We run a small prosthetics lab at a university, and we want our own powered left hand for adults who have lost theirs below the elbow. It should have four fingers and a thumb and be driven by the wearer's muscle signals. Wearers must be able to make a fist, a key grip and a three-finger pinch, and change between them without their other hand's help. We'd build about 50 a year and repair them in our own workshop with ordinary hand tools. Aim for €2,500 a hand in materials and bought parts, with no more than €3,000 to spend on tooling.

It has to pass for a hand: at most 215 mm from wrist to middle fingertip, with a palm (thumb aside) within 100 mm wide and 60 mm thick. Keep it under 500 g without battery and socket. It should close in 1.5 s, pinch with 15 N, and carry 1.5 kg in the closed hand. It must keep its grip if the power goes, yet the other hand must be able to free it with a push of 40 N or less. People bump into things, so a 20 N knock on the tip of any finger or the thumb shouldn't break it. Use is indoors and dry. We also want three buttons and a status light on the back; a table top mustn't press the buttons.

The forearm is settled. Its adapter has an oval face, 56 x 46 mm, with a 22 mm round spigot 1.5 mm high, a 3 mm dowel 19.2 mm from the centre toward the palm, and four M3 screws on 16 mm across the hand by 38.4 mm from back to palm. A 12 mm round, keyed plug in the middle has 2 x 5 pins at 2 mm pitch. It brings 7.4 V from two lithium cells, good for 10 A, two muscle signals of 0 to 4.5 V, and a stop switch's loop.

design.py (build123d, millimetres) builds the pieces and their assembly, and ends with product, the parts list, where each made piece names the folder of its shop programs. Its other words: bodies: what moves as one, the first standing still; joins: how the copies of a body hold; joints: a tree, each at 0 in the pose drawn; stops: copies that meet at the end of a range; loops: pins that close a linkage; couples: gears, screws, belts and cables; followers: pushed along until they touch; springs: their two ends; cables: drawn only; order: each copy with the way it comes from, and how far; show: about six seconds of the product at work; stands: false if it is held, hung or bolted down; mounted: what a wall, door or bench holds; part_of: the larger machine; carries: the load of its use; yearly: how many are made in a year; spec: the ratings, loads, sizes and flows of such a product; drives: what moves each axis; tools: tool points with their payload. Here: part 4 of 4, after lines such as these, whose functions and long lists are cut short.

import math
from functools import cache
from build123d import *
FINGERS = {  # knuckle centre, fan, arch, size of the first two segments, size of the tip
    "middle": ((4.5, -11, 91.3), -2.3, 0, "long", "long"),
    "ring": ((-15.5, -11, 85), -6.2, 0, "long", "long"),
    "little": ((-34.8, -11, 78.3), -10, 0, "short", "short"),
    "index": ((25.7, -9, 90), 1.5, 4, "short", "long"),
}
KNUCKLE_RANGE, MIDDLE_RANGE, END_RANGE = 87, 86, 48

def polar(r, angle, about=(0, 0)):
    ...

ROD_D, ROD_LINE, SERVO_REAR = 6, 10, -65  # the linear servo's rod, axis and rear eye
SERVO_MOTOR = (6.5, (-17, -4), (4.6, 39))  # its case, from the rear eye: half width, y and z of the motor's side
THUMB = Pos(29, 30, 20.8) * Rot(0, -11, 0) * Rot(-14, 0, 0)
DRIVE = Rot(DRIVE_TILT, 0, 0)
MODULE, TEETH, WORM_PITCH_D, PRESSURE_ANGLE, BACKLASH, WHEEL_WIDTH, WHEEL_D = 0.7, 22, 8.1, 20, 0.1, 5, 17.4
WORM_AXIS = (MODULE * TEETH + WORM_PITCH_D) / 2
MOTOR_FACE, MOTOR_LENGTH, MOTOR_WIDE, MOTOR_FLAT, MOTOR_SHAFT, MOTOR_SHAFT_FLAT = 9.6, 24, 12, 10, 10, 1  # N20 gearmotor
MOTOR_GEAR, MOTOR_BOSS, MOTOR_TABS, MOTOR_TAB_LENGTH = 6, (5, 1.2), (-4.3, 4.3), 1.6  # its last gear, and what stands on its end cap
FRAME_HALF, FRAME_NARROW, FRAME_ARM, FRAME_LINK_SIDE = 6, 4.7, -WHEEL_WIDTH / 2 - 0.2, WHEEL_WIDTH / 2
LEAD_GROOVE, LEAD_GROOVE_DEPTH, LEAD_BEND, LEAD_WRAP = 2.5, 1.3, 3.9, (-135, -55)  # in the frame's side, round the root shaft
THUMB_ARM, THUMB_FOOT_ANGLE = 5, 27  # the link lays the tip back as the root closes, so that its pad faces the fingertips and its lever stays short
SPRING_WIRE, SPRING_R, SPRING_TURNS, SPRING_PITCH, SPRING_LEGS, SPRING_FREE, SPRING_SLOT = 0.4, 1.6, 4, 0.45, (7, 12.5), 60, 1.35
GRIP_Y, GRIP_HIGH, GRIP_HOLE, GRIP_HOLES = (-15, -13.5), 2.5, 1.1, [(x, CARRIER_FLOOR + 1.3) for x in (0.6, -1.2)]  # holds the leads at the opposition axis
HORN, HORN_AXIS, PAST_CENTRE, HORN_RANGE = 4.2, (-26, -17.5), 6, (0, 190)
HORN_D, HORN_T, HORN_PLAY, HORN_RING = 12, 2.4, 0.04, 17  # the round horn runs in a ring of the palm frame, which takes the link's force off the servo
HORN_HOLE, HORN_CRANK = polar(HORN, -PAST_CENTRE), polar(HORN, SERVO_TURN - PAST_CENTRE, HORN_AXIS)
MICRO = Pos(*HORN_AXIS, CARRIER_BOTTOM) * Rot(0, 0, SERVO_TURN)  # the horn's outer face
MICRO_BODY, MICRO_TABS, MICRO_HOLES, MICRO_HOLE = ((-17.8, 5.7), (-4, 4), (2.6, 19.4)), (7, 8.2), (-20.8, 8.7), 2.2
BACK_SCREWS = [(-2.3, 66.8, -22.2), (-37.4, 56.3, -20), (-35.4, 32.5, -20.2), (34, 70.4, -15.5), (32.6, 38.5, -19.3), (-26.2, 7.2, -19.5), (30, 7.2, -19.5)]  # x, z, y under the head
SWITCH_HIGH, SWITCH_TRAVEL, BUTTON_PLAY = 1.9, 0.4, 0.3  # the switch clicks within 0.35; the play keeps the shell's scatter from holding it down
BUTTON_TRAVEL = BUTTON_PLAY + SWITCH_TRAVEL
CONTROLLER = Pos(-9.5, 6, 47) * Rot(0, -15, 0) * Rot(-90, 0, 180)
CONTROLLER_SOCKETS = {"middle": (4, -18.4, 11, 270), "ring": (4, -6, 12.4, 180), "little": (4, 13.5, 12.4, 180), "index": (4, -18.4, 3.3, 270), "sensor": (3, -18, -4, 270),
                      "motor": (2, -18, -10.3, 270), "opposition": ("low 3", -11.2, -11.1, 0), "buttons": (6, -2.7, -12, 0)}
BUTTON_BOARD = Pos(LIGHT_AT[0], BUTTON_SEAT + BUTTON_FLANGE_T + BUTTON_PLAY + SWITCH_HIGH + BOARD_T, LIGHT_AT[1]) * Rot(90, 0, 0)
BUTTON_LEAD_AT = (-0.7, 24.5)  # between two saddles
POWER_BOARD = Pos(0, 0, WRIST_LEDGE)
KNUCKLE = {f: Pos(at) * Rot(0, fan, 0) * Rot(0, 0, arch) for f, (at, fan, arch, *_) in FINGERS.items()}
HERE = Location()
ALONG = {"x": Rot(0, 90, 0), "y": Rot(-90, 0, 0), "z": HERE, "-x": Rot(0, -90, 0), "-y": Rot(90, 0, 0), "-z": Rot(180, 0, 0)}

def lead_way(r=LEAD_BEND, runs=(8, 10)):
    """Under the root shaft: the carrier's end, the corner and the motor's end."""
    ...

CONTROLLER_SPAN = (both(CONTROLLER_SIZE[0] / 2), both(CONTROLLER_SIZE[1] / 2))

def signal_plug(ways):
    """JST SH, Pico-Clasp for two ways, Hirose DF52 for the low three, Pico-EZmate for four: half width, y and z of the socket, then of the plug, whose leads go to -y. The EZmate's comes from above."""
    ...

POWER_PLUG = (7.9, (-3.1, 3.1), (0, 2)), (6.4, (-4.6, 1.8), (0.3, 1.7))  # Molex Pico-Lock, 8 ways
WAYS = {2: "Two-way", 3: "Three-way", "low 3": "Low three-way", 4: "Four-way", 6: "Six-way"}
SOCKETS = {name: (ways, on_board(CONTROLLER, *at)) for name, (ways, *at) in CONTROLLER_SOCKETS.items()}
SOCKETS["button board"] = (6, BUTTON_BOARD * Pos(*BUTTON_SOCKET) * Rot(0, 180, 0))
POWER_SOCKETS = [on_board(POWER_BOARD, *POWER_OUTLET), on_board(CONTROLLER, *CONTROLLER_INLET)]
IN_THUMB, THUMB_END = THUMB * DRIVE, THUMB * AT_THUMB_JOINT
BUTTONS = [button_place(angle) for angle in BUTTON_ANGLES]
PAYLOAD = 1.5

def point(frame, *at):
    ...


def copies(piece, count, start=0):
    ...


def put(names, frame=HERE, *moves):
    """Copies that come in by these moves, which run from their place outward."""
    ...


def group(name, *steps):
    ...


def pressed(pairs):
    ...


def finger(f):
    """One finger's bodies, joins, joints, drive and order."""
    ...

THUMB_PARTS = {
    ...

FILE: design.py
    "order": [
        group("wheel", put("Wheel hub-1"), put("Thumb link-1", THUMB, (0, *polar(10, THUMB_FOOT_ANGLE))), put("Wheel pin-1", THUMB, (15, 0, 0)),
              *(put(part, THUMB, (-15, 0, 0)) for part in ("Tolerance ring-1", "Worm wheel-1"))),
        group("worm drive", put("Worm frame-1"), *(put(part, IN_THUMB, (0, 35, 0)) for part in ("Worm bush-1", "Worm-1", "Thrust ring-1")), put(copies("Cross pin", 2), THUMB, (-15, 0, 0)),
              put(["Thumb motor-1", "Motor shaft-1"], IN_THUMB, (0, 35, 0)), put("@wheel", IN_THUMB, (0, 0, -15))),
        group("thumb tip", put("Thumb tip-1"), put("Thumb bush-1", THUMB, (-15, 0, 0)), put("Thumb bush-2", THUMB, (15, 0, 0)), put("Thumb spring-1", THUMB, (0, -20, 0)), put("Thumb cap-1", THUMB, (0, 0, 25))),
        group("thumb", put("Thumb segment-1"), put("Motor insert-1", IN_THUMB, (0, 0, -15)), put("Root bush-1", IN_THUMB, (4, 0, 0), (0, -20, 0)), put("Root bush-2", IN_THUMB, (-4, 0, 0), (0, -20, 0)),
              put("@worm drive", IN_THUMB, (0, -60, 0)), put("Motor screw-1", IN_THUMB, (0, 0, -15)), put("@thumb tip", IN_THUMB, (0, 25, 0)), put(["Thumb pin-1", "Thumb link pin-1"], THUMB, (-25, 0, 0)),
              put("Thumb carrier-1", THUMB, (0, *polar(-30, THUMB_FOOT_ANGLE))), put(["Root shaft-1", "Cheek pin-1"], THUMB, (-30, 0, 0)), put("Root screw-1", THUMB, (0, 0, -15)), put(["Thumb sensor-1", "Sensor rotor-1"], THUMB, (-10, 0, 0)),
              put("Sensor cap-1", THUMB, (-10, 0, 0)), put("Lead grip-1", THUMB, (0, -15, 0)), put("Carrier cover-1", THUMB, (0, -10, 0)))],
}

PLUGS = {name: f"{WAYS[ways]} plug-{[n for n in SOCKETS if SOCKETS[n][0] == ways].index(name) + 1}" for name, (ways, _) in SOCKETS.items()}
PLUGGED = {**{PLUGS[name]: (at, "Button board-1" if name == "button board" else "Controller-1") for name, (_, at) in SOCKETS.items()},
           "Power plug-1": (POWER_SOCKETS[0], "Power board-1"), "Power plug-2": (POWER_SOCKETS[1], "Controller-1")}
INSERTS = {"Chassis-1": [*copies("Wrist insert", 4), *copies("Back insert", len(BACK_SCREWS)), *copies("Palm insert", 2), *copies("Upper frame insert", 2)],
           "Palm frame-1": ["Palm insert-3", *copies("Lower frame insert", 2), *copies("Servo insert", 2), *copies("Controller insert", 2)], "Back shell-1": copies("Button board insert", 3)}


def board_steps(board, frame):
    """Its sockets are soldered on."""
    return [put(board), put([name.replace("plug", "socket") for name, (_, on) in PLUGGED.items() if on == board], frame, (0, 0, 10))]


def plug_steps(board):
    """A linear servo's plug is pressed down, and the others are pushed home. Two come to their sockets along the board's edge, under the opposition servo; the low one passes over the rib's foot."""
    beside = {PLUGS[name]: [*out, (CONTROLLER_SPAN[0][0] + 3 - CONTROLLER_SOCKETS[name][1], 0, 0), (0, 0, 15)]
              for name, out in (("buttons", [(0, -3.4, 0)]), ("opposition", [(0, -2.4, 0), (0, 0, 1)]))}
    moves = {name: [(0, 0, 15)] if "Four" in name else beside[name] if name in beside
             else [(0, -5.2 if "Power" in name else -3.8, 0), (0, 0, 1.9 if "Power" in name else 3.2), (0, 9, 0), (0, 0, 15)] for name in {**beside, **PLUGGED}}
    return [put(name, PLUGGED[name][0], *path) for name, path in moves.items() if PLUGGED[name][1] == board]


BEHIND, BEFORE, BELOW = (0, -20, 0), (0, 20, 0), (0, 0, -20)
PALM_ORDER = [
    group("controller", *board_steps("Controller-1", CONTROLLER)),
    group("palm frame", put("Palm frame-1"), put(["Palm insert-3", *copies("Controller insert", 2)], HERE, BEFORE), put(copies("Lower frame insert", 2), HERE, BEHIND), put(copies("Servo insert", 2), THUMB, (0, 0, 25)),
          put("Pivot bush-1", THUMB, (0, 0, 5), (0, 20, 0)), put("Pivot bush-2", THUMB, (0, 0, -5), (0, 20, 0)), put("@controller", HERE, (0, 25, 0)), put(copies("Controller screw", 2), HERE, BEFORE),
          put(["Opposition servo-1", "Servo horn-1"], THUMB, (0, 0, 30)), put(copies("Servo screw", 2), THUMB, (0, 0, 25)), put("Servo link-1", THUMB, (0, 0, -1.4), (12, -0.2, 0), (0, 0, 1.4), (8, -1.6, 0), (30, 0, 0)),
          put("Link sleeve-2", THUMB, BELOW), put("Horn screw-1", THUMB, BELOW), put("@thumb", THUMB, (0, 30, 0)), put(["Pivot pin-1", "Link sleeve-1"], THUMB, BELOW), put("Crank screw-1", THUMB, BELOW),
          put("Pivot sleeve-1", THUMB, (0, 0, 25)), put("Pivot screw-1", THUMB, (0, 0, 25))),
    put("@palm frame", HERE, (0, 30, 0)), put(copies("Upper frame screw", 2), HERE, BEFORE), put(copies("Lower frame screw", 2), HERE, (0, -30, 0)),
    group("power board", *board_steps("Power board-1", POWER_BOARD), *plug_steps("Power board-1"), put("Wrist socket-1", HERE, BELOW)),
    group("wrist", put("Wrist base-1"), put("@power board", HERE, (0, 0, 15)), put(copies("Power board screw", 2), HERE, (0, 0, 15))),
    put("@wrist", HERE, BELOW), put(copies("Wrist screw", 4), HERE, BELOW),
    group("button board", *board_steps("Button board-1", BUTTON_BOARD * ALONG["-z"]), *plug_steps("Button board-1"), *(put([f"Switch-{k}", f"Switch plunger-{k}"], HERE, BEHIND) for k in (1, 2, 3))),
    *(group(f"cap {k}", put(f"Button cap-{k}"), put(f"Button key-{k}", HERE, BEHIND)) for k in (1, 2, 3)),
    group("back shell", put("Back shell-1"), put(INSERTS["Back shell-1"], HERE, (0, 30, 0)), put("Lens-1", HERE, (0, 30, 0)), *(put(f"@cap {k}", HERE, (0, 30, 0)) for k in (1, 2, 3)),
          put("@button board", HERE, (0, 30, 0)), put(copies("Button board screw", 3), HERE, (0, 30, 0))),
    put("@back shell", HERE, (0, -35, 0)), put(copies("Back screw", len(BACK_SCREWS)), HERE, BEHIND), *plug_steps("Controller-1"),
    put("Palm shell-1", THUMB, (0, 36, 0), (-45, 0, 0)), put(copies("Palm screw", 3), HERE, BEFORE), put("Palm pad-1", HERE, BEFORE),
]
DIGITS = [finger(f) for f in FINGERS] + [THUMB_PARTS]


def gathered(key):
    return [item for digit in DIGITS for item in digit.get(key, ())]


def lead(d, colours, *corners):
    """Cores of one diameter, bundled along straight runs; each corner (body, frame, x, y, z) is rounded at over twice the bundle's width."""
    lay = d / 2 / math.sin(math.pi / len(colours)) + 0.02 if len(colours) > 1 else 0
    points = [Vector(point(*corner[1:])) for corner in corners]
    runs = [(b - a).normalized() for a, b in zip(points, points[1:])]
    side = runs[0].cross(Vector(0, 1, 1)).normalized()
    stations = [(corners[0][0], points[0], runs[0], side)]
    for (body, *_), at, into, out in zip(corners[1:], points[1:], runs, runs[1:]):
        back = (3.3 * d + 4 * lay) * math.tan(math.radians(into.get_angle(out) / 2))
        stations.append((body, at - into * back, into, side))
        side = side.rotate(Axis((0, 0, 0), into.cross(out)), into.get_angle(out))
        stations.append((body, at + out * back, out, side))
    stations.append((corners[-1][0], points[-1], runs[-1], side))
    return [{"d": d, "finish": f"{colour} rubber", "through": [[body, list(at + side.rotate(Axis((0, 0, 0), run), 360 * k / len(colours)) * lay), list(run)] for body, at, run, side in stations]}
            for k, colour in enumerate(colours)]


def into_plug(at, sizes, straight, x=0):
    _, (rear, _), (low, high) = sizes[1]
    return [("palm", at, x, rear - out, (low + high) / 2) for out in (straight, 0)]


def into_socket(name, straight):
    ways, at = SOCKETS[name]
    return into_plug(at, signal_plug(ways), straight)


def finger_lead(f, side, rise, *bends):
    return lead(0.55, ("red", "black", "yellow", "blue"), *(("palm", KNUCKLE[f], 5.8 * side, 2.2, z) for z in (SERVO_REAR + SERVO_MOTOR[2][1], rise)), *bends, *into_socket(f, 4.2))


def over_root(k):
    """Bedded in silicone in the worm frame's groove, round the root shaft; then in a free arch to the rubber grip at the opposition axis."""
    (x, z), side = GRIP_HOLES[k], LEAD_GROOVE_DEPTH / 2 - FRAME_HALF
    rear, corner, front = lead_way(LEAD_BEND - 0.75 + k, (13.8 - 1.7 * k, 7))
    return [*(("thumb", IN_THUMB, side, *at) for at in (front, corner, rear)), ("carrier", THUMB, x, GRIP_Y[1] + 2.6, z), ("carrier", THUMB, x, GRIP_Y[0] - 1.8, z)]


def motor_lead():
    """Its two cores part behind the motor, and are soldered to the tabs."""
    rear, side = MOTOR_FACE + MOTOR_LENGTH + 1.3, LEAD_GROOVE_DEPTH / 2 - FRAME_HALF
    cores = lead(0.55, ("red", "black"), ("thumb", IN_THUMB, side, 28, 6.9), ("thumb", IN_THUMB, side, 21, 3.9), *over_root(0),
                 ("palm", THUMB, -7.5, -23.8, -2.2), ("palm", HERE, 19.4, 7.2, 32), *into_socket("motor", 4.2))
    tails = [[(MOTOR_TABS[0], rear, WORM_AXIS - 0.75), (MOTOR_TABS[0], rear, 7.7), (side, 29.5, 7.7)],
             [(MOTOR_TABS[1], rear, WORM_AXIS - 0.75), (MOTOR_TABS[1], rear, 9.2), (side, rear, 6.7), (side, 29.5, 7)]]
    for core, tail in zip(cores, tails):
        core["through"][:0] = lead(0.55, [""], *(("thumb", IN_THUMB, *at) for at in tail))[0]["through"][:-1]
    return cores


def power_core(way_number, colour):
    """The eight lie side by side, and close up to pass between the opposition servo's ring and its pillar."""
    x = 1.5 * (way_number - 3.5)
    return lead(0.9, [colour], *into_plug(POWER_SOCKETS[0], POWER_PLUG, 5.7, x)[::-1], *(("palm", HERE, middle - x * spread, 6.3, z) for middle, spread, z in ((-8.6, 0.72, 12), (-10.2, 0.8, 21.5))),
                *into_plug(POWER_SOCKETS[1], POWER_PLUG, 3, x))


LEADS = [
    finger_lead("little", 1, -15.8), finger_lead("ring", 1, -17), finger_lead("middle", 1, -18.5, ("palm", KNUCKLE["middle"], 5.8, 19.2, -18.5)), finger_lead("index", -1, -17.5, ("palm", KNUCKLE["index"], -5.2, 18, -17.5)),
    motor_lead(),
    lead(0.45, ("red", "black", "yellow"), ("thumb", IN_THUMB, -12.5, 6.5, 0), ("thumb", IN_THUMB, -12.5, 11.2, 0.8), ("thumb", IN_THUMB, -5.4, 11.2, 0.9), *over_root(1),
         ("palm", THUMB, -9, -22.9, -2.2), ("palm", HERE, 16.6, 6.3, 32), ("palm", HERE, 16.8, 6.2, 44.5), *into_socket("sensor", 4.4)),
    lead(0.55, ("red", "black", "white"), *(("palm", THUMB * MICRO, x, 0, 11.5) for x in (MICRO_BODY[0][1], 12.5)), *into_socket("opposition", 4)),
    lead(0.5, ("red", "black", "white", "yellow", "green", "blue"), *into_socket("button board", 5.5)[::-1], ("palm", HERE, BUTTON_LEAD_AT[0], 8.4, BUTTON_LEAD_AT[1]), *into_socket("buttons", 3)),
    *(power_core(k, colour) for k, colour in enumerate(("red", "red", "red", "black", "black", "black", "green", "blue"))),
]


def pose(seconds, joints):
    """Every pawl stays home."""
    return {"move": {**joints, **{f"{f} breakaway": 0 for f in FINGERS}}, "seconds": seconds}


def made(material, finish, *names, folder=None):
    return {name: {"folder": folder or name.lower().replace(" ", "_"), "material": material, "finish": finish} for name in names}


def bought(what, *names, **words):
    return {name: {"bought": what, **words} for name in names}


def knurled(size, *names):
    return bought(f"knurled dowel pin {size}, hardened and nickel-plated, straight knurl at one end", *names, finish="nickel steel", material="bearing steel 100Cr6")


OPEN_HAND = {**{f"{f} knuckle": 0 for f in FINGERS}, "thumb root": 0}
BLUE, GREY, DARK = "#9dbcc9 plastic", "#cfc4c0 plastic", "#3a3a3c plastic"
WHITE_NYLON, STEEL = {"finish": "ivory plastic", "material": "PA6"}, {"finish": "stainless steel", "material": "bearing steel 100Cr6"}
PLUG_KINDS = {2: "Molex Pico-Clasp 2-way {}, 2 A", 3: "JST SH 3-way {}, 1 A", "low 3": "Hirose DF52 3-way {}, 0.8 mm pitch, 2 A", 4: "Molex Pico-EZmate 4-way {}, 2.5 A", 6: "JST SH 6-way {}, 1 A"}
PLUG_GRAMS = {2: 0.04, 3: 0.06, "low 3": 0.03, 4: 0.08, 6: 0.12}

product = {
    "name": "Myoelectric hand prosthesis, left",
    "yearly": 50,
    "pieces": {
        **made("PA12", BLUE, "Long first segment", "Short first segment", "Long middle segment", "Short middle segment", "Long fingertip", "Short fingertip", "Thumb segment", "Thumb tip", "Sensor cap", "Palm frame"),
        **made("PA12", GREY, "Back shell", "Palm shell"), **made("PA12", DARK, "Chassis", "Carrier cover"),
        **made("resin", "#dcd6d2 plastic", "Button cap"), **made("resin", "black plastic", "Button key"), **made("resin", "#7fd8e0 plastic", "Lens"),
        **made("aluminium 6061-T6", "#38383a anodised aluminium", "Knuckle block", "Thumb carrier"), **made("aluminium 7075-T6", "#38383a anodised aluminium", "Worm frame"), **made("aluminium 6061-T6", "#cfc4c0 anodised aluminium", "Wrist base"),
        **made("stainless steel 304", "stainless steel", "Long tip link", "Short tip link", "Drive link", "Servo link"),
        **made("stainless steel 303", "stainless steel", "Root shaft", "Wheel hub", "Pivot sleeve"), **made("stainless steel 420", "stainless steel", "Worm", "Pawl"),
        **made("stainless spring steel 301", "stainless steel", "Long strut", "Short strut", "Crank plate", "Thumb link", "Thumb spring"), **made("spring steel", "zinc steel", "Pawl spring", "Tip spring"),
        **made("phosphor bronze", "bronze", "Worm bush", "Thrust ring", "Root bush", "Knuckle bush", "Pivot bush", "Link sleeve"),
        **made("phosphor bronze", "bronze", "Middle bush", "End bush", "Thumb bush", folder="joint_bush"),
        **made("rubber NBR", "#9dbcc9 rubber", "Finger pad", "Thumb cap"), **made("rubber NBR", "#8d8784 rubber", "Palm pad"), **made("rubber NBR", "black rubber", "Lead grip"),
        **made("FR4", "green", "Controller", "Power board", "Button board"),
        **knurled("2 x 6", "Link head pin"), **knurled("2 x 8", "Strut head pin"), **knurled("2 x 12", "End pin", "Pawl pin", "Thumb link pin"), **knurled("2 x 14", "Anchor pin"),
        **knurled("2 x 16", "Knuckle pin", "Middle pin"), **knurled("2 x 20", "Thumb pin"), **knurled("1.5 x 6", "Hook pin"), **knurled("1.5 x 8", "Tie pin"), **knurled("1.5 x 12", "Pawl stop"), **knurled("1.5 x 16", "Stop pin"),
        **bought("ISO2338 2x10", "Strut foot pin"), **bought("ISO2338 2x6", "Rod pin"), **bought("ISO2338 3x8", "Pivot pin"), **bought("ISO2338 3x10", "Rear pin"),
        **bought("hardened dowel pin 2 x 6, ISO 8734", "Crank pin", **STEEL), **bought("hardened dowel pin 2 x 5, ISO 8734", "Wheel pin", **STEEL),
        **bought("hardened dowel pin 1.5 x 12, ISO 8734", "Cross pin", **STEEL), **bought("hardened dowel pin 1.5 x 16, ISO 8734", "Cheek pin", **STEEL),
        **bought("throated worm wheel, module 0.7, 22 teeth, single start, right-handed, 5 wide, bore 10, centrifugally cast CuSn12Ni", "Worm wheel", finish="bronze", material="phosphor bronze"),
        **bought("tolerance ring 9 x 10 x 4.6 for torque limiters, stainless, slips at 1.5 N m", "Tolerance ring", finish="stainless steel", material="stainless spring steel 301", grams=0.3),
        **bought("ISO4762 M2x5", "Back screw", "Palm screw", finish="stainless steel"), **bought("ISO4762 M2x6", "Lower frame screw"), **bought("ISO4762 M2x8", "Pivot screw", finish="stainless steel"), **bought("ISO4762 M2.5x8", "Tang screw"),
        **bought("ISO4762 M3x8", "Wrist screw"), **bought("ISO7045 M2x5", "Upper frame screw", "Crank screw"), **bought("ISO7045 M1.6x4", "Servo screw"), **bought("INSERT M1.6x3", "Servo insert"),
        **bought("ISO7045 M2x4", "Horn screw", "Controller screw", "Power board screw", "Button board screw"), **bought("ISO4026 M2x5", "Motor screw"), **bought("ISO4026 M2x3", "Root screw"),
        **bought("INSERT M2x3", "Back insert", "Palm insert", "Upper frame insert", "Lower frame insert", "Motor insert", "Controller insert", "Button board insert"), **bought("INSERT M3x4", "Wrist insert"),
        **bought(LINEAR_SERVO := "micro linear servo actuator for robot hands, LAS16 class, 6 to 9 V, 16 mm stroke, 105 N rated, 150 N stalled, 1.5 A, self-locking lead screw, serial bus with position, current and temperature",
                 "Finger servo", finish="black plastic", material="aluminium 6061-T6", grams=25),
        **bought(LINEAR_SERVO, "Servo rod", finish="stainless steel", material="stainless steel 303", grams=3),
        **bought(MICRO_SERVO := "micro servo, 8 mm class, 4.8 to 8.4 V, 0.22 N m, 200 degrees, metal gears, with round horn", "Opposition servo", finish="#38383a paint", material="aluminium 6061-T6", grams=7.7),
        **bought(MICRO_SERVO, "Servo horn", finish="aluminium", material="aluminium 6061-T6", grams=0.8, threads=[{"male": False, "d": 2, "pitch": 0.4, "from": (*HORN_HOLE, 0), "to": (*HORN_HOLE, HORN_T)}]),

        **bought(GEARMOTOR := "gear motor N20, 6 V, 150:1, 1.6 A stalled", "Thumb motor", finish="zinc steel", material="steel DC01", grams=9), **bought(GEARMOTOR, "Motor shaft", finish="stainless steel", material="stainless steel 420", grams=0.6),
        **bought(POT := "rotary position sensor SV01, 10 k potentiometer", "Thumb sensor", finish="black plastic", material="PPS-GF40", grams=0.3), **bought(POT, "Sensor rotor", grams=0.05, **WHITE_NYLON),
        **bought("tactile switch KMR231G, 3 N", "Switch", "Switch plunger", finish="black plastic", material="PA6", grams=0.01),
        **{f"{name} {part}": {"bought": PLUG_KINDS[ways].format(kind), "grams": PLUG_GRAMS[ways], **WHITE_NYLON} for ways, name in WAYS.items() for part, kind in (("socket", "header"), ("plug", "crimp housing"))},
        **bought("Molex Pico-Lock 8-way header, 3 A", "Power socket", finish="black plastic", material="PA6", grams=0.3), **bought("Molex Pico-Lock 8-way crimp housing", "Power plug", finish="black plastic", material="PA6", grams=0.2),
        **bought("socket strip 2 x 5, 2 mm pitch, 3 A", "Wrist socket", finish="black plastic", material="PA6", grams=0.3),
    },
    "bodies": {"palm": ["Chassis-1"], **{name: parts for digit in DIGITS for name, parts in digit["bodies"].items()},
               **{f"button {k}": [f"Button cap-{k}", f"Button key-{k}"] for k in (1, 2, 3)}, **{f"switch {k}": [f"Switch plunger-{k}"] for k in (1, 2, 3)}},
    # Sensor cap and carrier cover are only tacked with silicone, so that they prise off. Every screw that goes into metal, but for the shells', gets threadlocker.
    # Link eyes, bushes and worm are greased. Each pawl's V, ramps and pivot get MoS2 grease: a dry pawl doesn't trip in time.
    "joins": gathered("joins") + pressed((insert, host) for host, inserts in INSERTS.items() for insert in inserts) + pressed((name, name.replace("plug", "socket")) for name in PLUGGED)
    + [[name.replace("plug", "socket"), board, "solder"] for name, (_, board) in PLUGGED.items()] + [[name, "Button board-1", "solder"] for name in copies("Switch", 3)]
    + [[f"Button key-{k}", f"Button cap-{k}", "glue"] for k in (1, 2, 3)] + [["Wrist socket-1", "Power board-1", "solder"], ["Lens-1", "Back shell-1", "glue"], ["Palm pad-1", "Palm shell-1", "glue"]],
    "joints": gathered("joints") + [{"name": f"{part} {k}", "type": "slide", "on": "palm", "moves": f"{part} {k}", "at": point(at, 0, 0, z), "axis": (0, 1, 0), "range": (0, travel)}
                                    for k, at in enumerate(BUTTONS, 1) for part, z, travel in (("button", 1.5, BUTTON_TRAVEL), ("switch", -1, SWITCH_TRAVEL))],
    "followers": gathered("followers") + [{"joint": f"switch {k}", "between": [f"Switch plunger-{k}", f"Button cap-{k}"], "toward": -1} for k in (1, 2, 3)],
    "stops": gathered("stops") + [{"joint": f"button {k}", "at": end, "between": [f"Button cap-{k}", other]} for k in (1, 2, 3) for end, other in ((0, "Back shell-1"), (BUTTON_TRAVEL, f"Switch-{k}"))]
    + [{"joint": "opposition", "at": HORN_RANGE[0], "between": ["Servo link-1", "Palm frame-1"]}],
    "loops": gathered("loops"),
    "couples": [{"follows": "worm", "drive": "thumb root", "ratio": -TEETH, "between": ["Worm-1", "Worm wheel-1"]}],
    "springs": gathered("springs") + [{"copy": "Thumb spring-1", "from": ["thumb", point(THUMB_END * DRIVE, -1, -SPRING_LEGS[0], -SPRING_R)], "to": ["thumb tip", point(THUMB_END, 1, SPRING_R, SPRING_LEGS[1])]}],
    "drives": gathered("drives"),
    "tools": gathered("tools"),
    # Rails. 7.4 V (6.4 to 8.4), 7.7 A with every drive stalled: the forearm's two-cell battery, by the wrist socket, the 8 A fuse and a transistor on the power board,
    #   which conducts only while the forearm's stop switch closes its loop, so that switch cuts every drive. 3.3 V, 0.15 A: regulator on the controller.
    # Finger servos, 1.5 A each stalled, with their own drivers: battery, return and the controller's two serial lines (red, black, yellow, blue). Each reports its
    #   position, current and temperature; the controller stops it at the set grip force, or when it runs warm.
    # Opposition servo, 0.6 A, fed through a shunt on the controller, which drops its pulses when it is blocked: battery, return and pulse (red, black, white).
    # Thumb motor, held to 1.05 A by the controller's 1.8 A DRV8837 bridge and its shunt: red and black.
    # Thumb potentiometer: 3.3 V, return and an analogue input (red, black, yellow). Buttons and light: six cores from the controller's inputs and output.
    # Power board to controller: three cores each of battery and return, and two muscle signals of 0 to 4.5 V, which a divider pulls to rest if their lead breaks.
    # No brakes: without power the lead screws hold 150 N, the worm locks, and the opposition crank lies past dead centre. The other hand then frees a grip:
    #   about 30 N at a finger's middle joint trips its breakaway, and as much at the thumb's pad slips its wheel.
    # The thumb's leads are fine-stranded silicone wire. Their arch over the root joint is at least 1.3 longer than its widest span of 11; from the grip to their plugs they have 7 to spare.
    "cables": [core for cores in LEADS for core in cores],
    "order": [put("Chassis-1"), put(copies("Wrist insert", 4), HERE, BELOW), put(copies("Back insert", len(BACK_SCREWS)), HERE, BEHIND), put(copies("Palm insert", 2) + copies("Upper frame insert", 2), HERE, BEFORE),
              *gathered("order"), *PALM_ORDER],
    "show": [pose(0.5, {"opposition": HORN_RANGE[1] - 1, "thumb root": -20}),
             pose(1.3, {f"{f} knuckle": KNUCKLE_RANGE - 3 for f in FINGERS}),  # fist
             pose(1, {"index knuckle": 55, "thumb root": 41}),  # key grip
             pose(1.3, OPEN_HAND), pose(0.5, {"opposition": 0}),
             pose(1.1, {"index knuckle": 46, "middle knuckle": 46.5, "ring knuckle": 60, "little knuckle": 70, "thumb root": 28}),  # tripod pinch
             pose(1.1, OPEN_HAND)],
    "carries": [{"on": [digit["tools"][0]["on"] for digit in DIGITS[:4]], "newtons": round(9.81 * PAYLOAD), "way": (0, -1, 0)}],
    "spec": {"grams": 370, "volts": 7.4,
             "loads": gathered("loads")},
    "stands": False,
    "mounted": ["Wrist base-1"],
    "part_of": "forearm prosthesis",
}
